People with little wardrobe space need somewhere to hang clothes in a bedroom, hallway or laundry corner. They want long coats and dresses to hang behind short shirts, and they change the arrangement with the season. The product is a free-standing clothes rail on wheels with two hanging bars, one behind the other, each set to its own height.

It is sold as a cheap household article, so cost matters more than anything except safe use. It travels in a flat carton, and the buyer puts it together at home without tools or screws. Loaded, it must roll in any direction, and it must stay put when parked. A hanger or light bag should also hang at the ends of the bars without sliding off. It lives indoors, sometimes with damp washing on it.

| Need | Target or limit |
|---|---|
| Yearly volume | 100,000 |
| Load | 10 kg on each bar, spread evenly |
| Free hanging length of each bar | at least 600 mm |
| Height of each bar above the floor | from 1,000 mm or lower to 1,450 mm or higher |
| Sag of a loaded bar | at most 5 mm |
| Grip of a set bar, fixed by an ordinary hand | 300 N downward without slipping |
| Hanger hooks | pass over a bar of up to 30 mm |
| Floor space, including anything that swings out | at most 900 x 550 mm |
| Mass | at most 3.5 kg |
| Longest packed piece | at most 950 mm |
| Stability, bars at full height, any loading up to the rating | stands on a 5° slope |
| Push of 20 N along a loaded bar at full height | no lasting damage |

# The design

**What the brief means in forces**

Each bar carries 100 N, and the parts that move with it weigh about 7 N. With a support at each end, that is 54 N per support. The 300 N grip target means 154 N per support. I take an ordinary hand as 1 to 2 N m on a small knob.

**1. Four telescoping posts, two for each rail**

Separate heights need separate supports. One post per end, with a sliding arm for each rail, would save two posts. But each arm's sleeve would then take 54 N x 148 mm = 8 N m as well as the load, and a one-piece post for 1,450 mm doesn't fit the carton. So each rail gets its own pair of two-part posts.

- The lower tube is 692 mm long and the upper one 761 mm.
- The stroke is 622 mm, and the rail's axis runs from 829 to 1,451 mm above the floor.
- At full height 70 mm of guide stays inside the lower tube.

**2. How far apart the rails and wheels stand**

The posts stand 720 mm apart along the rails and 296 mm across. The castors sit 374 mm apart across, outside the posts, so a hanging load stays within the wheels on a level floor.

The hard case is one full rail with the other empty. The centre of gravity moves 100 x 148 / 128.5 = 115 mm sideways. With the wheels trailing inward, 174 − 115 = 59 mm of margin is left at a height of about 1.29 m, so even a rigid rack tips at about 2.6°. Rails that went up to 1,607 mm would bring that down to 2.4°, so they stop just above the 1,450 mm that the brief asks for. Using the whole 550 mm of depth, with the posts where they are, would give about 4.6°, still a miss, with longer and heavier feet. Posts closer together would help, but the two rows of clothes would crowd each other. The 406 mm foot falls short, so the castors must move out to fill the 550 mm and the posts stand closer, by an amount to be worked out with the frame's lean; the clothes will crowd more. This, the changes in 4 and 6 and the brakes on the rear castors aren't in the model below yet, and all hold up its release.

**3. Thin steel tube, thickest where it bends most**

With 1 mm walls the tubes would weigh 3.49 kg and the whole rack 4.1 kg. I use 0.5 mm in the lower uprights (20 mm) and base rods (15 mm), and 0.8 mm in the upper uprights and rails (16 mm). That makes 2.29 kg of steel.

- Rail sag, simply supported: 5 x 100 x 720³ / (384 x 210,000 x 1,106) = 2.1 mm.
- For the 20 N push I expect a sway of about 105 mm. The moment in a post is then at most 10 N x 1,359 mm + 54 N x 105 mm = 19 N m. Foot and top fitting share it about equally. Even if the foot took it all, the lower upright would see 19,300 / 146 = 132 MPa, against a yield of 235 MPa.

An 18 mm upper tube would be stiffer, but it leaves only 0.5 mm a side in the 19 mm bore, too little for a plastic guide.

**4. Holding any height by hand**

Pins in holes would hold better than friction. They give steps, though: 13 holes per tube for 50 mm steps, through the paint and along the length that bends. A thumb screw would need 154 / (2 x 0.3) = 257 N on its tip, which marks a thin painted tube.

I choose a split acetal collet, pushed by a nut into a 5° cone. It spreads the force round the tube, and the load draws it tighter. With friction of 0.3 throughout, the thread resists like a 4.2 mm arm and the collet's flange like one of 2.8 mm, so 1.5 N m gives 1,500 / 7.0 mm = 214 N of thrust. The cone multiplies that by 0.970 / 0.386 = 2.51, which gives 214 x 2.51 x 0.3 = 161 N of grip.

A 5° wedge sticks, so the collet's flange snaps behind a bead in the nut, and undoing the nut pulls it out. A turn of 210° lifts the nut 1.75 mm. Below the tight nut 3 mm stay free for retightening as the plastic creeps.

Friction alone mustn't hold a full rail, nor the 300 N of the grip target: each upper upright needs a row of cross holes and a pin that rests on the nut, pulled only while the emptied rail is held. Heights then come in steps, and the strength of the drilled tube and of the nut's narrow top has to be worked out.

**5. Stops at both ends of the stroke**

A two-piece guide cap sits round each upper upright's lower end, with pegs in a cross hole. Lowered, it lands on the foot's socket floor just before the tee reaches the nut, with 0.25 mm to spare when the nut is backed off by 210°. If it is backed off further, the tee lands on it first. Raised, it meets a shoulder in the side brace.

**6. Joints that push together and still resist sway**

Every tube socket is a drafted bore with three or four low ribs, 0.22 mm tight on the painted tube. The wall between the ribs flexes and takes up scatter. Depths run from 1.55 to 2.1 tube diameters, because these joints alone stop the rack from folding lengthwise. Crossed stays would stiffen only the part below the nuts, and they would stand among the clothes. With rails up to 1,607 mm the rack would buckle in the long term at 125 N. At 1,451 mm that becomes about 125 x 1,515 / 1,359 = 139 N, which is still too near the 100 N load, so the foot's and tee's sockets must be deeper, by an amount to be worked out; they will take more force to press on.

**7. Few mouldings, each doing several jobs**

- The foot joins two uprights, two base rods and two castors. Diagonal ribs stiffen its open underside against twist.
- The side brace ties two posts together and carries both lock threads. Its second sleeve stops it turning with the nut.
- The top tee joins rail to upright. Its stub and raised lip hold a hanger or bag.

**Making 100,000 a year**

- Tubes: welded S235 steel, sawn, deburred and powder coated; upper uprights are drilled first. Their plain ends disappear into the mouldings.
- Foot (PP): moulded, cored from below, with side slides for the rod sockets.
- Side brace (PP): the mould parts through both sleeve axes and forms the outside threads.
- Lock nut (PP): moulded, then the thread is cut. Stripping it off a core would stretch it 14%, and our shop has no unscrewing cores.
- Collet (acetal) and guide cap (PP): straight-pull mouldings.
- Top tee (PP): the mould parts through both socket axes, with a core pull for each.
- Bought: four twin-wheel swivel castors with 40 mm wheels and 11 x 22 mm plug-in stems, two of them braked.

**Putting it together**

1. Press both base rods into one foot, then press on the other foot.
2. Press in the lower uprights.
3. Lay the guide cap halves round each upper upright and slide it into its lower upright, with a gap between the halves over the weld bead.
4. Pass the side braces over the upper uprights and press them onto the lower ones.
5. Snap each collet into its nut, slide the nut down the upright and screw it on.
6. Press the tees onto the rails, then each rail onto its uprights. These stand lowered on the feet, so no lock takes the force.
7. Push in the castors, the braked ones at the front.
8. Set the heights and tighten the nuts.

**Check against the brief**

| Target | Verdict |
|---|---|
| 10 kg a rail | To be tested. I estimate long-term buckling at 139 N on a rail |
| Hanging length | Met: 688 mm between tees |
| Height range | Met: 829 to 1,451 mm |
| Sag | Met: 2.1 mm |
| 300 N grip | Missed by a weak hand: about 210 N at 1 N m. With friction of 0.3 throughout, 300 N needs about 1.4 N m; uneven friction may raise that above 2 N m, so it is to be tested, and the pins in 4 must make up what the hand can't |
| Hooks | Met: 16 mm rail, 21.5 mm stub |
| Floor space | Met: about 815 x 461 mm with castors turned outward |
| Mass | Met: about 2.9 kg |
| Longest piece | Met: 761 mm |
| 5° slope | Missed with one rail loaded (2.6° at best). Empty, it tips only at about 13.5°, so it stands if the brakes hold. To be tested with both loaded: a rigid rack would tip at about 7.3°, but this one leans downhill and uses up much of that reserve |
| 20 N push | To be tested. The tube stays below yield, but its ends may dent slightly in the sockets. With only that rail loaded and the wheels braked, the rack may also tip lengthwise: its weight resists with about 33 N m against the push's 29, a narrow margin for so soft a frame, which the deeper sockets must widen |
| Assembly without tools | To be tested. I expect 165 to 220 N per joint, and up to 390 N at the tight end of the scatter; the deeper sockets will take more. The second foot, each brace and each rail close two joints at once, so up to 780 N, too much for many buyers: the ribs' grip must be worked out anew with the depth |
| Rolling and parking | Four swivel castors, two with brakes; holding force to be tested. On a 5° slope with the front uphill, the braked pair carries only (174 − 1,360 x 0.087) / 348 = 16% of the full rack's weight and would need friction of 0.55, so all four castors must get brakes |
| Damp washing | Not shown: the powder coat is only outside, and the tubes' bores are bare steel. Their rusting has to be tested, and the bores coated if they fail |
| Hanger or bag at the ends | Met: about 20 mm of stub behind the lip |
| Cost | Not costed; due before release |

**Weak spots, all still open**

- After months of creep a lock may hold only 55 to 70 N against its 54 N load, so full rails need their nuts retightened until the pins in 4 bear the load.
- The frame is soft. If all its sockets come out loose, it may lean up to about 150 mm after months at full load and height. The deeper sockets in 6 have to reduce this.
- With one rail full and raised, about 5 N sideways tips the rack. Users should spread clothes over both rails, but the cure is the wider castor stance with closer posts in 2.
- At equal heights the rails are too close for hangers to pass, so the clothes interleave, and closer posts make it worse. Whether that will do is a question for the buyer, not yet answered.
- A loosened rail that nobody holds drops. The pins in 4 must catch it, but while they are pulled it still has to be held.

design.py (build123d, millimetres) builds the pieces and their assembly, and ends with product, the parts list, where each made piece names the folder of its shop programs. Its other words: bodies: what moves as one, the first standing still; joins: how the copies of a body hold; joints: a tree, each at 0 in the pose drawn; stops: copies that meet at the end of a range; rolls: how it runs on the floor; order: each copy with the way it comes from, and how far; show: about six seconds of the product at work; along: threaded on before the wire is fixed; carries: the load of its use; yearly: how many are made in a year; spec: the ratings, loads, sizes and flows of such a product.

FILE: design.py
"""Double telescoping garment rack: steel tubes pushed into PP fittings, on four castors."""

from functools import cache
from math import asin, degrees, radians, tan

from build123d import *


# Frame
POST_X, POST_Y = 360, 148  # uprights, from the middle
FRONT_RAIL_Z, REAR_RAIL_Z = 1198, 1380  # the rails' axes as they are set
NUT_TOP_Z = 790
LOW_RAIL_Z, STROKE = 829, 622  # of each rail; any higher, and the rack would tip sooner
WALL, DRAFT, BORE_DRAFT = 2.2, 1, 0.6  # of the mouldings
PLAY = 0.6  # round a sliding tube, with room for its powder coat

# Tubes
LOWER_D, ROD_D = 20, 15
UPPER_D = 16
LOWER_WALL, UPPER_WALL = 0.5, 0.8  # of lower uprights and base rods; of upper uprights and rails
COAT = 0.06  # powder, a side; the tubes are drawn bare

# A socket is a drafted bore with low ribs from mouth to floor. The tube touches only the ribs, and the wall between them
# bends like a spring, which takes up the scatter of tube, coat and moulding. Ribs in two opposite pairs let it go oval
# easily, yet hold the tube stiffly in their own plane, which is the one in which the frame sways
SOCKET_PLAY = 0.5  # of the bore at its floor, over the bare tube
GRIP = 0.1  # of the ribs under the bare tube: 0.22 tight on the coat
CLOSE_PAIRS, WIDE_PAIRS, EVEN_RIBS = (-18, 18, 162, 198), (-35, 35, 145, 215), (0, 120, 240)  # degrees round the bore
GRIP_RIB_W, GRIP_RIB_H, GRIP_RIB_FLANK, LEAD_IN, MOUTH_EDGE = 1.8, 1, 25, 2.5, 0.1

# Foot; z = 0 is its rim at the ends
FOOT_L, FOOT_W = 406, 35
FOOT_SIDE_DRAFT, FOOT_END_DRAFT = 2.5, 6
FOOT_NOSE, FOOT_CORNER_R, FOOT_EDGE_R = 5, 7, 1.5
FOOT_END_H, FOOT_CROWN_H, FOOT_ARCH_H, FOOT_ARCH_L = 36, 49, 11, 370
BEVEL_L, BEVEL_ANGLE, SPINE_W = 274, 25, 22
PAD_D, PAD_H, PAD_EDGE_R = 29, 51, 1
ROD_Y, ROD_Z, ROD_BOSS_D, ROD_BOSS_X = 90, 37, 21, 17
CASTOR_Y = 187
ROD_FLOOR_X, POST_MOUTH_Z, POST_FLOOR_Z, CASTOR_SEAT_Z = 14.5, 43.5, 8, 1
POST_BOSS_WALL, ROD_BOSS_WALL, POST_FLOOR_T, STEM_HOLE_L = 1.6, 1.4, 2.5, 34
RIB_T, BOSS_RIB_T = 0.7, 1.1  # at their free edges; the thick ones stay the bosses of uprights and castors
CROSS_Y, CROSS_PITCH, CROSS_ANGLE = 106, 31, 43  # diagonal ribs keep the foot from twisting between upright and base rod

# Side brace; z = 0 is the sleeves' lower end
SLEEVE_D, SLEEVE_H, SLEEVE_EDGE = 25, 34, 1.2
BAR_W, BAR_MID_W, BAR_TOP, BAR_BOTTOM, BAR_EDGE_R, BAR_DRAFT = 12, 16, 21, 5.5, 4, 2.5
HEEL_L, HEEL_SLANT, HEEL_R = 32, 1, 2  # the bar's deeper ends, from the sleeve's axis
NECK_H = 3  # bare between sleeve and nut: travel for retightening
SLEEVE_DEPTH, SPIGOT_H, BAR_WALL = 31, 26, 2

# Lock nut
NUT_H, NUT_D, NUT_TOP_D, NUT_SKIRT_H, NUT_EDGE_R = 36, 29.5, 20.5, 14, 0.6
NUT_RIBS, NUT_RIB_W, NUT_RIB_H, NUT_RIB_L = 8, 3.2, 1.8, 29

# Lock: the nut's roof drives the collet down into a cone in the spigot, and the load draws it the same way
THREAD_D, THREAD_DEPTH, PITCH, FLANK = 25, 1.5, 3, 15  # trapezoidal
CREST, NUT_ROOT_W, THREAD_PLAY, FLANK_GAP = 1, 1.3, 0.4, 0.02  # widths of the spigot's crest and the nut's root
TURNS, THREAD_START, RIDGE_SINK = 4, 1.5, 0.2
RELIEF_Z, RELIEF_W, RELIEF_D = 13.5, 5, 25.6  # the nut's thread is cut, since the shop has no unscrewing cores, and ends in this groove
NUT_BORE_D, BEAD_Z, ROOF_Z = 22.2, 27.5, 29.5  # heights from the nut's lower end
BEAD_D, BEAD_H = 20.5, 0.5  # the collet's flange snaps in behind it, so that undoing the nut draws the wedge out
COLLET_H, COLLET_TIP, COLLET_SLIT, CONE, FLANGE_D, FLANGE_T, FLANGE_LEAD = 17, 0.8, 3, 5, 21.3, 1.4, 0.4
COLLET_SQUEEZE = 0.1  # at the tip, its bore is so much under the bare tube; out of the cone it drags with about 2 N
LOOSEN = 210  # degrees that free a lock

# Guide cap, in two halves; a peg in each sits in the upper upright's cross hole, and the lower upright keeps it there
CAP_PLAY, CAP_GAP, CAP_FLOOR, CAP_VENT_D, CAP_CHAMFER = 0.4, 3, 1.8, 10, 0.5
PEG_D, PEG_L, PEG_GRIP, PEG_Z = 6, 1.2, 0.05, 15  # PEG_Z from the tube's end

# Top tee; the origin is where the rail's and the upright's axes meet, +x outward
TEE_D, TEE_IN, TEE_OUT, TEE_DROP, TEE_FLARE, TEE_BLEND_R = 21.5, 16, 35, 37, 0.2, 1
LIP_D, LIP_T, LIP_TOP, LIP_TOP_R, LIP_TOP_ARC, LIP_DOME, LIP_EDGE_R = 22, 4, 17.5, 7.5, 130, 0.5, 1.2
GROOVES, GROOVE_X, GROOVE_PITCH, GROOVE_R, GROOVE_DEPTH = 4, 15, 4, 1.2, 0.6
RAIL_END_X, TEE_FLOOR = 12, 10  # where rail and upright end in the tee
STUB_BORE_D, TEE_CORE_D = 14, 12

# Twin-wheel castor, bought; z = 0 seats on the foot, and the wheels trail toward +x
CASTOR_H, CASTOR_W, TRAIL = 49, 30, 13
WHEEL_D, WHEEL_W, WHEEL_EDGE_R = 40, 10, 1.5
HOOD_R, HOOD_W, HOOD_T, HOOD_TILT, HOOD_NECK_D = 23, 29, 2, 10, 9.5
TAB_W, TAB_R, TAB_T, TAB_ARC, TAB_REACH = 14, 25.5, 3, 23, 34
STEM_D, STEM_L, STEM_CHAMFER, COLLAR_D, COLLAR_T = 11, 22, 1, 16.5, 1.5  # plug-in castor stem 11 x 22 with a spring ring
PIN_D, PIN_L, AXLE_D, AXLE_L, HUB_D, CASTOR_PLAY = 6, 20, 5, 24, 24, 0.2
TAB_PIVOT_R, KNUCKLE_R, TAB_SWING, TOOTH_R, TOOTH_ANGLE = 24.5, 2.2, 7, 1.5, 20


def slope(angle):
    return tan(radians(angle))


# Worked out
FOOT_Z = CASTOR_H - CASTOR_SEAT_Z
POST_Z = FOOT_Z + POST_FLOOR_Z
NUT_Z = NUT_TOP_Z - NUT_H
BRACE_Z = NUT_Z - NECK_H - SLEEVE_H
COLLET_Z = NUT_Z + ROOF_Z - COLLET_H
HIGH_RAIL_Z = LOW_RAIL_Z + STROKE
LOWER_L = BRACE_Z + SLEEVE_DEPTH - POST_Z
UPPER_L = LOW_RAIL_Z - TEE_FLOOR - POST_Z - CAP_FLOOR  # lowered, the guide caps stand on the feet, and the tees stay clear of the nuts
CAP_L = LOWER_L - STROKE  # raised, they meet the sleeves' shoulders, and this much of the uprights overlaps
RAIL_L = 2 * (POST_X + RAIL_END_X)
ROD_L = 2 * (POST_X + ROD_FLOOR_X)
CAP_D = LOWER_D - 2 * LOWER_WALL - CAP_PLAY
SLIDE_R = (UPPER_D + PLAY) / 2
COLLET_R = (UPPER_D - COLLET_SQUEEZE) / 2
ROOT_D, NUT_ROOT_D = THREAD_D - 2 * THREAD_DEPTH, THREAD_D + THREAD_PLAY
AXLE_Z = WHEEL_D / 2 - CASTOR_H
UP = (Align.CENTER, Align.CENTER, Align.MIN)
DOWN = (Align.CENTER, Align.CENTER, Align.MAX)


def turned(*corners):
    """A solid of revolution about z, from its (radius, z) corners."""
    with BuildPart() as body:
        with BuildSketch(Plane.XZ):
            Polygon(*corners, align=None)
        revolve(axis=Axis.Z)
    return body.part


def tapered(r, z0, z1, draft):
    """A pin of radius r at z0 that widens by its draft toward z1."""
    return turned((0, z0), (r, z0), (r + abs(z1 - z0) * slope(draft), z1), (0, z1))


def bore_r(d, depth):
    """A socket's radius at its mouth."""
    return (d + SOCKET_PLAY) / 2 + depth * slope(BORE_DRAFT)


def socket(d, depth, ribs):
    """The room of a push-fit socket for a tube of diameter d, from its mouth at z = 0 up to its floor, with ribs at these angles from +x."""
    crest = (d - GRIP) / 2
    with BuildPart() as room:
        add(tapered(bore_r(d, 0), depth, 0, BORE_DRAFT))
        with BuildSketch():
            with Locations(*[Rot(Z=angle) * Pos(crest, 0) for angle in ribs]):
                Trapezoid(GRIP_RIB_W + 2 * GRIP_RIB_H * slope(GRIP_RIB_FLANK), 2 * GRIP_RIB_H, 90 - GRIP_RIB_FLANK, rotation=90)
        extrude(amount=depth, taper=-BORE_DRAFT, mode=Mode.SUBTRACT)
        add(turned((0, 0), (bore_r(d, depth) + MOUTH_EDGE, 0), (crest, LEAD_IN), (crest, depth), (0, depth)))
    return room.part


def thread_turns(tip_d, tip_w, starts):
    """Turns of the spigot's right-hand ridge or of the nut's groove, each of which starts on +y at one of these heights."""
    root, tip = ROOT_D / 2 - RIDGE_SINK, tip_d / 2
    base = tip_w / 2 + (tip - root) * slope(FLANK)
    with BuildPart() as turn:
        with BuildSketch(Plane.XZ):
            Polygon((root, -base), (tip, -tip_w / 2), (tip, tip_w / 2), (root, base), align=None)
        sweep(path=Edge.make_helix(PITCH, PITCH, ROOT_D / 2), is_frenet=True)
    return [Location((0, 0, z), (0, 0, 90)) * turn.part for z in starts]


def tube(d, wall, length):
    with BuildPart() as part:
        Cylinder(d / 2, length, align=UP)
        Cylinder(d / 2 - wall, length, align=UP, mode=Mode.SUBTRACT)
    return part.part


def make_lower_upright():
    return tube(LOWER_D, LOWER_WALL, LOWER_L)


def make_upper_upright():
    with BuildPart() as upright:
        add(tube(UPPER_D, UPPER_WALL, UPPER_L))
        with Locations(Plane.YZ.shift_origin((0, 0, PEG_Z))):  # for the guide cap's pegs
            Hole(PEG_D / 2)
    return upright.part


def make_hanging_rail():
    return tube(UPPER_D, UPPER_WALL, RAIL_L)


def make_base_rod():
    return tube(ROD_D, LOWER_WALL, ROD_L)


def under_arch(end_z, crown_z, length=FOOT_L + 2):
    """All that lies under an arc along the foot."""
    end = length / 2
    with BuildPart() as part:
        with BuildSketch(Plane.YZ):
            with BuildLine():
                arc = ThreePointArc((-end, end_z), (0, crown_z), (end, end_z))
                Polyline(arc @ 1, (end, -FOOT_ARCH_H), (-end, -FOOT_ARCH_H), arc @ 0)
            make_face()
        extrude(amount=2 * FOOT_W, both=True)
    return part.part


def foot_bevels(inset):
    """What is taken off both top edges, along the arch between the uprights."""
    rise = FOOT_CROWN_H - FOOT_END_H
    r = ((FOOT_L / 2) ** 2 + rise**2) / (2 * rise)
    arch, half = Axis((0, 0, FOOT_CROWN_H - r), (1, 0, 0)), degrees(asin((BEVEL_L / 2 + inset) / r))
    with BuildPart() as bevels:
        with BuildSketch(Plane.XZ, mode=Mode.PRIVATE) as section:
            with Locations(Location((SPINE_W / 2, FOOT_CROWN_H), BEVEL_ANGLE) * Pos(-inset, 0)):
                Rectangle(SPINE_W / 2, FOOT_CROWN_H, align=(Align.MIN, Align.CENTER))
            mirror(about=Plane.YZ)
        revolve(section.sketch.rotate(arch, -half).faces(), arch, 2 * half)
    return bevels.part


def foot_beam(inset):
    """The foot's outer form with its bevels and pad, or with an inset the room inside it."""
    with BuildPart() as beam:
        for z in (0, PAD_H):
            x = FOOT_W / 2 - inset - z * slope(FOOT_SIDE_DRAFT)
            y = FOOT_L / 2 - inset - z * slope(FOOT_END_DRAFT)
            with BuildSketch(Plane.XY.offset(z)) as plan:
                with BuildLine():
                    nose = ThreePointArc((x, y - FOOT_NOSE), (0, y), (-x, y - FOOT_NOSE))
                    tail = ThreePointArc((-x, FOOT_NOSE - y), (0, -y), (x, FOOT_NOSE - y))
                    Line(nose @ 1, tail @ 0)
                    Line(tail @ 1, nose @ 0)
                make_face()
                fillet(plan.vertices(), FOOT_CORNER_R - inset)
        loft(ruled=True)
        add(under_arch(FOOT_END_H - inset, FOOT_CROWN_H - inset), mode=Mode.INTERSECT)
        if not inset:
            fillet(beam.faces().sort_by(Axis.Z)[-1].edges(), FOOT_EDGE_R)
        add(foot_bevels(inset), mode=Mode.SUBTRACT)
        add(tapered(PAD_D / 2 - inset, PAD_H - inset, FOOT_END_H - inset, DRAFT))
        if not inset:
            fillet(beam.edges().sort_by(Axis.Z)[-1], PAD_EDGE_R)
    return beam.part


def foot_ribs():
    """Bosses and ribs under the foot's skin."""
    rib, boss_rib = [(t + 2 * PAD_H * slope(BORE_DRAFT), PAD_H, 90 + BORE_DRAFT) for t in (RIB_T, BOSS_RIB_T)]
    standing, boss_r = (Align.CENTER, Align.MIN), bore_r(ROD_D, ROD_FLOOR_X) + ROD_BOSS_WALL
    with BuildPart() as ribs:
        with BuildSketch(Plane.YZ):
            with Locations(*[(y, 0) for y in (0, ROD_Y / 2)]):
                Trapezoid(*rib, align=standing)
            with Locations((POST_Y, CASTOR_SEAT_Z), (CASTOR_Y, CASTOR_SEAT_Z)):
                Trapezoid(*boss_rib, align=standing)
            with Locations((ROD_Y, ROD_Z)):
                Circle(boss_r)
                Trapezoid(2 * (boss_r + ROD_D * slope(DRAFT)), ROD_D, 90 + DRAFT, align=standing)
        extrude(amount=FOOT_W, both=True)
        for size, z, y0, y1 in ((rib, 0, 0, ROD_Y), (rib, 0, CROSS_Y, POST_Y), (boss_rib, CASTOR_SEAT_Z, POST_Y, FOOT_L / 2)):  # along the middle
            with BuildSketch(Plane.XZ.offset(-y1)):
                with Locations((0, z)):
                    Trapezoid(*size, align=standing)
            extrude(amount=y1 - y0)
        for y, crossed in ((CROSS_Y, True), (CROSS_Y + CROSS_PITCH, False)):  # a cross, then a vee that points at the upright
            for angle in (-CROSS_ANGLE, CROSS_ANGLE):
                with BuildSketch(Location((0, y, 0), (90, angle, 0))):
                    Trapezoid(*rib, align=standing)
                extrude(amount=CROSS_PITCH, both=crossed)
        add(Pos(0, POST_Y) * tapered(bore_r(LOWER_D, 0) + POST_BOSS_WALL, POST_FLOOR_Z - POST_FLOOR_T, PAD_H, BORE_DRAFT))
        add(Pos(0, CASTOR_Y) * tapered(bore_r(STEM_D, STEM_HOLE_L) + WALL, CASTOR_SEAT_Z, PAD_H, BORE_DRAFT))
        mirror(about=Plane.XZ)
    return ribs.part


@cache
def make_foot():
    """An arched shell, open underneath; the base rods enter from +x."""
    with BuildPart() as foot:
        add(foot_beam(0))
        with BuildSketch(Plane.YZ):
            with Locations((-ROD_Y, ROD_Z), (ROD_Y, ROD_Z)):
                Circle(ROD_BOSS_D / 2)
        extrude(amount=ROD_BOSS_X, both=True)
        add(foot_beam(WALL) - foot_ribs(), mode=Mode.SUBTRACT)
        add(under_arch(0, FOOT_ARCH_H, FOOT_ARCH_L), mode=Mode.SUBTRACT)
        for side in (-1, 1):
            with Locations(Location((ROD_BOSS_X, side * ROD_Y, ROD_Z), (0, -90, 0))):
                add(socket(ROD_D, ROD_BOSS_X + ROD_FLOOR_X, CLOSE_PAIRS), mode=Mode.SUBTRACT)
            with Locations(Location((0, side * POST_Y, POST_MOUTH_Z), (180, 0, side * 90))):
                add(socket(LOWER_D, POST_MOUTH_Z - POST_FLOOR_Z, EVEN_RIBS), mode=Mode.SUBTRACT)
            with Locations((0, side * CASTOR_Y, CASTOR_SEAT_Z)):  # for the plug-in castor stem 11 x 22
                add(socket(STEM_D, STEM_HOLE_L, EVEN_RIBS), mode=Mode.SUBTRACT)
    return foot.part


def brace_bar(inset):
    """The bar, which swells toward its middle, or with an inset its hollow."""
    top = BAR_TOP - inset
    with BuildPart() as bar:
        for y, width in ((-POST_Y, BAR_W), (0, BAR_MID_W), (POST_Y, BAR_W)):
            x = width / 2 - inset
            with BuildSketch(Plane.XZ.offset(y)) as section:
                shoulder = top - x * slope(BAR_DRAFT)
                lean = top * slope(DRAFT) if inset else 0
                Polygon((-x, 0), (x, 0), (x - lean, shoulder), (0, top), (lean - x, shoulder), align=None)
                fillet(section.vertices().group_by(Axis.Y)[1], BAR_EDGE_R - inset)
        loft()
    return bar.part


def cone_r(z):
    """The radius of the collet's cone and of its seat, z above the collet's tip."""
    return COLLET_R + COLLET_TIP + z * slope(CONE)


def brace_rooms():
    """What is cored from below (sockets, and the bar's hollow) and from above (the collets' seats, and the bores under them)."""
    ends = [Location((0, y, 0), (0, 0, 90)) for y in (-POST_Y, POST_Y)]
    top, tip = SLEEVE_H + SPIGOT_H, COLLET_Z - BRACE_Z
    hollow = brace_bar(BAR_WALL) - [end * tapered(SLEEVE_D / 2, 0, BAR_TOP, DRAFT) for end in ends]
    seat = turned((0, SLEEVE_DEPTH), (SLIDE_R, SLEEVE_DEPTH), (cone_r(-NECK_H), tip - NECK_H), (cone_r(top - tip), top), (0, top))
    return [hollow] + [end * socket(LOWER_D, SLEEVE_DEPTH, WIDE_PAIRS) for end in ends], [end * seat for end in ends]


def brace_underside():
    """The step between the bar's two heels."""
    with BuildPart() as step:
        with BuildSketch(Plane.YZ) as side:
            y = POST_Y - HEEL_L
            Polygon((-y - HEEL_SLANT, 0), (y + HEEL_SLANT, 0), (y, BAR_BOTTOM), (-y, BAR_BOTTOM), align=None)
            fillet(side.vertices().group_by(Axis.Y)[-1], HEEL_R)
        extrude(amount=SLEEVE_D, both=True)
    return step.part


@cache
def brace_body():
    """A bar between two sleeves, each of which goes on upward as a lock's threaded spigot."""
    r, root, top = SLEEVE_D / 2, ROOT_D / 2, SLEEVE_H + SPIGOT_H
    backlash = NUT_ROOT_W + THREAD_PLAY * slope(FLANK) - CREST
    start = SLEEVE_H + NECK_H + THREAD_START - backlash / 2 + FLANK_GAP  # flank on flank, as the tight nut pulls
    with BuildPart() as body:
        add(brace_bar(0))
        with Locations((0, -POST_Y), (0, POST_Y)):
            add(turned((0, 0), (r, 0), (r, SLEEVE_H - SLEEVE_EDGE), (root, SLEEVE_H), (root, top), (0, top)))
            add(thread_turns(THREAD_D, CREST, [start + k * PITCH for k in range(TURNS)]))
    return body.part


@cache
def make_side_brace():
    below, above = brace_rooms()
    with BuildPart() as brace:
        add(brace_body())
        add(brace_underside(), mode=Mode.SUBTRACT)
        add(below + above, mode=Mode.SUBTRACT)
    return brace.part


def collet_room():
    """The bore and the slit."""
    with BuildPart() as room:
        with BuildSketch(Plane.YZ):
            Trapezoid(COLLET_SLIT, COLLET_H, 90 + DRAFT, align=(Align.CENTER, Align.MIN))
        extrude(amount=UPPER_D)
        add(tapered(COLLET_R, 0, COLLET_H, BORE_DRAFT))
    return room.part


@cache
def make_collet():
    """A split wedge ring, thin end down, drawn a little closer than the tube that it grips."""
    neck, flange = COLLET_H - FLANGE_T, FLANGE_D / 2
    with BuildPart() as collet:
        add(turned((0, 0), (cone_r(0), 0), (cone_r(neck), neck), (flange, neck), (flange - FLANGE_LEAD, COLLET_H), (0, COLLET_H)))
        add(collet_room(), mode=Mode.SUBTRACT)
    return collet.part


def nut_barrel(proud):
    """The nut's outer form; with proud, that of its ribs."""
    r = NUT_D / 2 + proud
    with BuildPart() as barrel:
        with BuildSketch(Plane.XZ) as section:
            with BuildLine():
                skirt = Line((r, 0), (r - NUT_SKIRT_H * slope(DRAFT), NUT_SKIRT_H))
                crown = TangentArc(skirt @ 1, (NUT_TOP_D / 2 + proud, NUT_H), tangent=skirt % 1)
                Polyline(crown @ 1, (0, NUT_H), (0, 0), skirt @ 0)
            make_face()
            fillet(section.vertices().group_by(Axis.Y)[-1].sort_by(Axis.X)[-1], NUT_EDGE_R)
        revolve(axis=Axis.Z)
    return barrel.part


def nut_bore():
    """Room for the spigot, then the bead and groove for the collet's flange, the roof and the tube's way out."""
    r, bead = NUT_BORE_D / 2, BEAD_D / 2
    return turned((0, 0), (RELIEF_D / 2, 0), (r + SPIGOT_H * slope(BORE_DRAFT), THREAD_DEPTH), (r, SPIGOT_H), (bead, BEAD_Z - BEAD_H), (bead, BEAD_Z),
                  (bead + BEAD_H, BEAD_Z + BEAD_H), (bead + BEAD_H, ROOF_Z), (SLIDE_R + (NUT_H - ROOF_Z) * slope(DRAFT), ROOF_Z), (SLIDE_R, NUT_H), (0, NUT_H))


@cache
def nut_moulding():
    with BuildPart() as nut:
        with BuildSketch():
            with PolarLocations(NUT_D / 2, NUT_RIBS):
                Rectangle(NUT_D / 2, NUT_RIB_W)
        extrude(amount=NUT_RIB_L, taper=DRAFT)
        add(nut_barrel(NUT_RIB_H), mode=Mode.INTERSECT)
        add(nut_barrel(0))
        add(nut_bore(), mode=Mode.SUBTRACT)
    return nut.part

@cache
def make_lock_nut():
    with BuildPart() as nut:
        add(nut_moulding())
        add(thread_turns(NUT_ROOT_D, NUT_ROOT_W, [THREAD_START + k * PITCH for k in range(-1, TURNS + 1)]), mode=Mode.SUBTRACT)
        r, end = RELIEF_D / 2, RELIEF_Z + RELIEF_W
        add(turned((0, RELIEF_Z - r), (r, RELIEF_Z), (r, end), (0, end)), mode=Mode.SUBTRACT)  # its flank chamfers the thread's end
    return nut.part


def half_round(r, z0, z1):
    """The +x half of a cylinder, less the gap between the cap's halves; both ends are drafted toward +x."""
    with BuildPart() as half:
        with BuildSketch(Plane.YZ.offset(CAP_GAP / 2)):
            with Locations((0, z0)):
                Rectangle(2 * CAP_D, z1 - z0, align=(Align.CENTER, Align.MIN))
        extrude(amount=r, taper=BORE_DRAFT)
        Cylinder(r, 4 * CAP_L, mode=Mode.INTERSECT)
    return half.part

def cap_room():
    """The tube's bed, and the air vent under it."""
    bed = UPPER_D / 2 + COAT
    return [half_round(bed, CAP_FLOOR - bed * slope(BORE_DRAFT), CAP_L + CAP_FLOOR), half_round(CAP_VENT_D / 2, -CAP_FLOOR, CAP_L)]


@cache
def make_guide_cap():
    """One half of the cap that runs in the lower upright. Its rim is the pull-out stop, and the gaps between the halves clear the weld bead."""
    with BuildPart() as cap:
        add(half_round(CAP_D / 2, 0, CAP_L))
        chamfer(cap.faces().sort_by(Axis.Z)[0].edges().sort_by(SortBy.LENGTH)[-1], CAP_CHAMFER)
        add(cap_room(), mode=Mode.SUBTRACT)
        with BuildSketch(Plane.YZ.offset(UPPER_D / 2 - PEG_L)):
            with Locations((0, CAP_FLOOR + PEG_Z)):
                Circle((PEG_D + PEG_GRIP) / 2)
        extrude(until=Until.NEXT)
    return cap.part


def tee_rooms():
    """The rail's socket, which goes on as the stub's hollow, and the upright's socket, cored through to it."""
    stub = tapered(STUB_BORE_D / 2, TEE_IN + TEE_OUT - WALL, TEE_IN + RAIL_END_X, BORE_DRAFT)
    rail = Location((-TEE_IN, 0, 0), (0, 90, 0)) * (socket(UPPER_D, TEE_IN + RAIL_END_X, CLOSE_PAIRS) + stub)
    return rail, Pos(0, 0, -TEE_DROP) * socket(UPPER_D, TEE_DROP - TEE_FLOOR, CLOSE_PAIRS) + tapered(TEE_CORE_D / 2, 0, -TEE_FLOOR, DRAFT) - rail


@cache
def make_top_tee():
    r, middle = TEE_D / 2, TEE_OUT - LIP_T / 2
    with BuildPart() as lip:
        with BuildSketch(Plane.YZ.offset(TEE_OUT - 2 * LIP_T)):
            with BuildLine():
                belly = CenterArc((0, 0), LIP_D / 2, 180, 180)
                head = CenterArc((0, LIP_TOP - LIP_TOP_R), LIP_TOP_R, 90 - LIP_TOP_ARC / 2, LIP_TOP_ARC)
                Spline(belly @ 1, head @ 0, tangents=(belly % 1, head % 0))
                Spline(head @ 1, belly @ 0, tangents=(head % 1, belly % 0))
            make_face()
        extrude(amount=3 * LIP_T)
        with BuildSketch():  # both faces are domed
            with BuildLine():
                edge, reach = LIP_T / 2 - LIP_DOME, LIP_D / 2 + LIP_EDGE_R
                faces = [ThreePointArc((middle + s * edge, -reach), (middle + s * LIP_T / 2, 0), (middle + s * edge, reach)) for s in (-1, 1)]
                Line(faces[0] @ 0, faces[1] @ 0)
                Line(faces[0] @ 1, faces[1] @ 1)
            make_face()
        extrude(amount=TEE_D, both=True, mode=Mode.INTERSECT)
        fillet([e for side in (0, -1) for e in lip.faces().sort_by(Axis.X)[side].edges()], LIP_EDGE_R)
    with BuildPart() as tee:
        with BuildSketch(Plane.XZ):
            Polygon((-TEE_IN, 0), (middle, 0), (middle, -r), (-TEE_IN, -r), align=None)
            with Locations(*[(GROOVE_X + k * GROOVE_PITCH, GROOVE_DEPTH - GROOVE_R - r) for k in range(GROOVES)]):
                Circle(GROOVE_R, mode=Mode.SUBTRACT)
        revolve(axis=Axis.X)
        add(turned((0, 0), (r - TEE_FLARE, 0), (r + TEE_FLARE, -TEE_DROP), (0, -TEE_DROP)))
        fillet(tee.edges(Select.NEW), TEE_BLEND_R)
        add(lip.part)
        add(tee_rooms(), mode=Mode.SUBTRACT)
    return tee.part


ON_AXLE = Plane.XZ.shift_origin((TRAIL, 0, AXLE_Z))


@cache
def make_castor_stem():
    with BuildPart() as stem:
        Cylinder(STEM_D / 2, STEM_L, align=UP)
        chamfer(stem.edges().sort_by(Axis.Z)[-1], STEM_CHAMFER)
        Cylinder(COLLAR_D / 2, COLLAR_T, align=DOWN)
        Cylinder(PIN_D / 2, PIN_L, align=DOWN)
    return stem.part


@cache
def make_castor_hood(brake):
    web = CASTOR_W / 2 - WHEEL_W - CASTOR_PLAY
    with BuildPart() as hood:
        with BuildSketch(ON_AXLE):
            Circle(HOOD_R)
            Rectangle(3 * HOOD_R, 2 * HOOD_R, rotation=-HOOD_TILT, align=(Align.CENTER, Align.MAX), mode=Mode.SUBTRACT)
        extrude(amount=HOOD_W / 2, both=True)
        fillet(hood.edges().filter_by(GeomType.CIRCLE), HOOD_T / 2)
        with Locations((0, 0, -COLLAR_T)):
            Cylinder(HOOD_NECK_D / 2, PIN_L, align=DOWN)
        for side in (-1, 1):  # room for the wheels
            with BuildSketch(ON_AXLE.offset(side * web)):
                Circle(HOOD_R - HOOD_T)
            extrude(amount=side * CASTOR_W, mode=Mode.SUBTRACT)
        with Locations(ON_AXLE):
            Cylinder(HUB_D / 2, 2 * web)
            Cylinder(AXLE_D / 2, AXLE_L)
            if brake:  # the tab's seat
                with Locations((TAB_PIVOT_R, 0)):
                    Cylinder(KNUCKLE_R + CASTOR_PLAY / 2, TAB_W + 2 * CASTOR_PLAY, mode=Mode.SUBTRACT)
        Cylinder((PIN_D + CASTOR_PLAY) / 2, PIN_L + CASTOR_PLAY, align=DOWN, mode=Mode.SUBTRACT)
    return hood.part


@cache
def make_castor_wheel():
    """Its axis is z, and its inner face lies at z = 0."""
    with BuildPart() as wheel:
        Cylinder(WHEEL_D / 2, WHEEL_W, align=UP)
        fillet(wheel.edges().sort_by(Axis.Z)[-1], WHEEL_EDGE_R)
        Cylinder((AXLE_D + CASTOR_PLAY) / 2, AXLE_L / 2 - (CASTOR_W / 2 - WHEEL_W) + CASTOR_PLAY, align=UP, mode=Mode.SUBTRACT)
    return wheel.part


@cache
def make_castor_tab():
    """A rocker: pressed down, it swings its tooth against both treads."""
    pivot = Vector(TAB_PIVOT_R, 0)
    tooth = Vector(WHEEL_D / 2 + TOOTH_R, 0).rotate(Axis.Z, -TOOTH_ANGLE)
    with BuildPart() as tab:
        with BuildSketch(ON_AXLE):
            SlotArc(Edge.make_circle(TAB_R, start_angle=-TAB_ARC, end_angle=TAB_ARC), TAB_T)
            SlotCenterPoint(((TAB_R + TAB_REACH - TAB_T / 2) / 2, 0), (TAB_R, 0), TAB_T)
            with Locations(pivot):
                Circle(KNUCKLE_R)
            tip, root = pivot + (tooth - pivot).rotate(Axis.Z, TAB_SWING), Vector(TAB_R, 0).rotate(Axis.Z, -TOOTH_ANGLE)
            SlotCenterPoint((tip + root) / 2, tip, 2 * TOOTH_R)
        extrude(amount=TAB_W / 2, both=True)
    return tab.part


# Places; copies 1 and 2 are at the front, the odd ones on the left
RAILS = {"front": (-POST_Y, FRONT_RAIL_Z), "rear": (POST_Y, REAR_RAIL_Z)}
ENDS = (-POST_X, POST_X)
POSTS = [(x, y, z) for y, z in RAILS.values() for x in ENDS]
CASTORS = [Location((x, y, CASTOR_H), (0, 0, 180)) for y in (-CASTOR_Y, CASTOR_Y) for x in ENDS]
BRAKED, PLAIN = CASTORS[:2], CASTORS[2:]
WHEELS = [Location((TRAIL, side * (CASTOR_W / 2 - WHEEL_W), AXLE_Z), (-90 * side, 0, 0)) for side in (-1, 1)]

if __name__ == "__main__":
    assembly = Compound(children=[
        *[Location((x, 0, FOOT_Z), (0, 0, 180 * (x > 0))) * make_foot() for x in ENDS],  # Foot
        *[Location((-ROD_L / 2, y, FOOT_Z + ROD_Z), (0, 90, 0)) * make_base_rod() for y in (-ROD_Y, ROD_Y)],  # Base rod
        *[Pos(x, y, POST_Z) * make_lower_upright() for x, y, z in POSTS],  # Lower upright
        *[Pos(x, 0, BRACE_Z) * make_side_brace() for x in ENDS],  # Side brace
        *[Pos(x, y, COLLET_Z) * make_collet() for x, y, z in POSTS],  # Collet
        *[Pos(x, y, NUT_Z) * make_lock_nut() for x, y, z in POSTS],  # Lock nut
        *[Pos(x, y, z - TEE_FLOOR - UPPER_L) * make_upper_upright() for x, y, z in POSTS],  # Upper upright
        *[Location((x, y, z - TEE_FLOOR - UPPER_L - CAP_FLOOR), (0, 0, turn)) * make_guide_cap() for x, y, z in POSTS for turn in (0, 180)],  # Guide cap
        *[Location((x, y, z), (0, 0, 180 * (x < 0))) * make_top_tee() for x, y, z in POSTS],  # Top tee
        *[Location((-RAIL_L / 2, y, z), (0, 90, 0)) * make_hanging_rail() for y, z in RAILS.values()],  # Hanging rail
        *[place * make_castor_stem() for place in BRAKED],  # Braked castor stem
        *[place * make_castor_hood(True) for place in BRAKED],  # Braked castor hood
        *[place * wheel * make_castor_wheel() for place in BRAKED for wheel in WHEELS],  # Braked castor wheel
        *[place * make_castor_tab() for place in BRAKED],  # Braked castor tab
        *[place * make_castor_stem() for place in PLAIN],  # Plain castor stem
        *[place * make_castor_hood(False) for place in PLAIN],  # Plain castor hood
        *[place * wheel * make_castor_wheel() for place in PLAIN for wheel in WHEELS],  # Plain castor wheel
    ])

X, Y, Z, BELOW = [1, 0, 0], [0, 1, 0], [0, 0, 1], [0, 0, -1]
NUT_OFF = TURNS + 1  # turns that take a nut off its thread
pieces, bodies, joins, joints, stops, rolling, castor_steps = {}, {"frame": []}, [], [], [], [], []


def copies(name, numbers=(1, 2, 3, 4)):
    return [f"{name}-{n}" for n in numbers]


def cap(n):
    return copies("Guide cap", (2 * n - 1, 2 * n))


for name in ("Base rod", "Lower upright", "Upper upright", "Hanging rail"):
    pieces[name] = {"folder": name.lower().replace(" ", "_"), "material": "mild steel S235", "finish": "#171517 paint"}
for name in ("Foot", "Side brace", "Lock nut", "Guide cap", "Top tee"):
    pieces[name] = {"folder": name.lower().replace(" ", "_"), "material": "PP", "finish": "#2b2a2c plastic"}
pieces["Collet"] = {"folder": "collet", "material": "acetal (POM)", "finish": "#2b2a2c plastic", "flexible": True}

joins += [[rod, foot, "press"] for rod in copies("Base rod", (1, 2)) for foot in copies("Foot", (1, 2))]
for n, (x, y, z) in enumerate(POSTS, 1):
    end, rail = 2 - n % 2, (n + 1) // 2
    joins += [[f"Lower upright-{n}", f"Foot-{end}", "press"], [f"Lower upright-{n}", f"Side brace-{end}", "press"], [f"Collet-{n}", f"Lock nut-{n}", "snap"],
              [f"Upper upright-{n}", f"Top tee-{n}", "press"], [f"Hanging rail-{rail}", f"Top tee-{n}", "press"], *[[f"Upper upright-{n}", half, "press"] for half in cap(n)]]
    bodies[f"nut {n}"] = [f"Lock nut-{n}", f"Collet-{n}"]
    joints.append({"name": f"lock {n}", "type": "screw", "on": "frame", "moves": f"nut {n}", "at": [x, y, NUT_Z], "axis": Z, "pitch": PITCH, "range": [0, 360 * NUT_OFF], "comes_out": True})
    stops.append({"joint": f"lock {n}", "at": 0, "between": [f"Collet-{n}", f"Side brace-{end}"]})  # wedged tight between its seat and the coated tube

for k, (side, (y, z)) in enumerate(RAILS.items(), 1):
    pair, low, high = (2 * k - 1, 2 * k), LOW_RAIL_Z - z, HIGH_RAIL_Z - z
    bodies[f"{side} rail"] = [f"Hanging rail-{k}", *copies("Top tee", pair), *copies("Upper upright", pair), *cap(pair[0]), *cap(pair[1])]
    joints.append({"name": f"{side} height", "type": "slide", "on": "frame", "moves": f"{side} rail", "at": [0, y, COLLET_Z], "axis": Z, "range": [low, high],
                   "after": {f"lock {n}": LOOSEN for n in pair},
                   "holds_by": [f"Collet-{pair[0]}", f"Upper upright-{pair[0]}"]})  # the right-hand collet holds as well, and each takes half of the load
    for end, n in enumerate(pair, 1):
        stops += [{"joint": f"{side} height", "at": at, "between": [cap(n)[0], f"{piece}-{end}"]} for at, piece in ((low, "Foot"), (high, "Side brace"))]

for n, place in enumerate(CASTORS, 1):
    brake, k = n <= len(BRAKED), 2 - n % 2
    kind = "Braked castor" if brake else "Plain castor"
    sold_as = f"narrow twin-wheel castor {WHEEL_D} x {CASTOR_W}, stem {STEM_D} x {STEM_L} with spring ring, {'brake, ' * brake}20 kg"
    pieces[f"{kind} stem"] = {"bought": sold_as, "material": "zinc steel", "finish": "blackened steel", "grams": 23}
    for part, grams in (("hood", 12), ("wheel", 5), ("tab", 2))[:2 + brake]:
        pieces[f"{kind} {part}"] = {"bought": sold_as, "material": "PP", "finish": "#232224 plastic", "grams": grams}
    unit = [f"{kind} stem-{k}", f"{kind} hood-{k}", *copies(f"{kind} wheel", (2 * k - 1, 2 * k))]
    joins.append([unit[0], f"Foot-{k}", "press"])  # what presses on the bore is the stem's spring ring, which is left undrawn
    bodies[f"castor {n}"] = [unit[1]]
    joints.append({"name": f"swivel {n}", "type": "hinge", "on": "frame", "moves": f"castor {n}", "at": list(place.position), "axis": Z})
    for letter, copy, wheel in zip("ab", unit[2:], WHEELS):
        bodies[f"wheel {n}{letter}"] = [copy]
        joints.append({"name": f"roll {n}{letter}", "type": "hinge", "on": f"castor {n}", "moves": f"wheel {n}{letter}", "at": list((place * wheel).position), "axis": Y})
        rolling.append([f"roll {n}{letter}", copy])
    if brake:
        unit.append(f"{kind} tab-{k}")
        bodies[f"tab {n}"] = [unit[-1]]
        joints.append({"name": f"brake {n}", "type": "hinge", "on": f"castor {n}", "moves": f"tab {n}", "at": list((place * Pos(TRAIL + TAB_PIVOT_R, 0, AXLE_Z)).position),
                       "axis": [0, -1, 0], "range": [0, TAB_SWING], "holds_by": [unit[-1], unit[1]]})  # by a detent inside the unit, which is left undrawn
        stops.append({"joint": f"brake {n}", "at": TAB_SWING, "between": [unit[-1], unit[2]]})
    castor_steps.append({"put": unit, "from": BELOW, "travel": 40})


def upright_steps(n):
    """A lower upright goes into its foot, and the upper one, with its cap, into it."""
    halves = [{"put": [half], "from": [way, 0, 0], "travel": 20} for half, way in zip(cap(n), (1, -1))]
    return [{"put": [f"Lower upright-{n}"], "from": Z, "travel": 50},
            {"group": f"upper {n}", "steps": [{"put": [f"Upper upright-{n}"]}, *halves]},
            {"put": [f"@upper {n}"], "from": Z, "travel": LOWER_L}]


def lock_steps(n):
    """The collet is pinched and snapped into the nut; the tube then keeps it there."""
    return [{"group": f"lock {n}", "steps": [{"put": [f"Lock nut-{n}"]}, {"put": [f"Collet-{n}"], "from": BELOW, "travel": NUT_H}]},
            {"put": [f"@lock {n}"], "path": [[0, 0, NUT_OFF * PITCH], [0, 0, STROKE]], "lead": PITCH, "at": [*POSTS[n - 1][:2], NUT_Z]}]


def rail_steps(k):
    """The tees are pressed on with the uprights lowered onto the feet, so that no lock bears that force."""
    tees = [{"put": [tee], "from": [way, 0, 0], "travel": 50} for tee, way in zip(copies("Top tee", (2 * k - 1, 2 * k)), (-1, 1))]
    return [{"group": f"rail {k}", "steps": [{"put": [f"Hanging rail-{k}"]}, *tees]}, {"put": [f"@rail {k}"], "from": Z, "travel": 50}]


product = {
    "name": "Double telescoping garment rack",
    "yearly": 100000,
    "pieces": pieces,
    "bodies": bodies,
    "joins": joins,
    "joints": joints,
    "stops": stops,
    "rolls": {"along": X, "wheels": rolling},
    "order": [
        {"put": ["Foot-1"]},
        *[{"put": [copy], "from": X, "travel": 50} for copy in ("Base rod-1", "Base rod-2", "Foot-2")],
        *[step for n in (1, 2, 3, 4) for step in upright_steps(n)],
        *[{"put": [brace], "from": Z, "travel": UPPER_L} for brace in copies("Side brace", (1, 2))],
        *[step for n in (1, 2, 3, 4) for step in lock_steps(n)],
        *[step for k in (1, 2) for step in rail_steps(k)],
        *castor_steps,
    ],
    "show": [
        {"move": {f"lock {n}": LOOSEN for n in (1, 2, 3, 4)}, "seconds": 0.8},
        {"move": {"front height": HIGH_RAIL_Z - FRONT_RAIL_Z, "rear height": LOW_RAIL_Z - REAR_RAIL_Z}, "seconds": 1.6},
        {"move": {"front height": 0, "rear height": 0}, "seconds": 1.4},
        {"move": {f"lock {n}": 0 for n in (1, 2, 3, 4)}, "seconds": 0.8},
        {"move": {"roll": 250}, "seconds": 1.4},
        {"move": {"brake 1": TAB_SWING, "brake 2": TAB_SWING}, "seconds": 0.4},
    ],
    "carries": [{"on": [rail], "newtons": 100} for rail in copies("Hanging rail", (1, 2))],
    "spec": {"size": [800, 420, None], "grams": 2900},
}
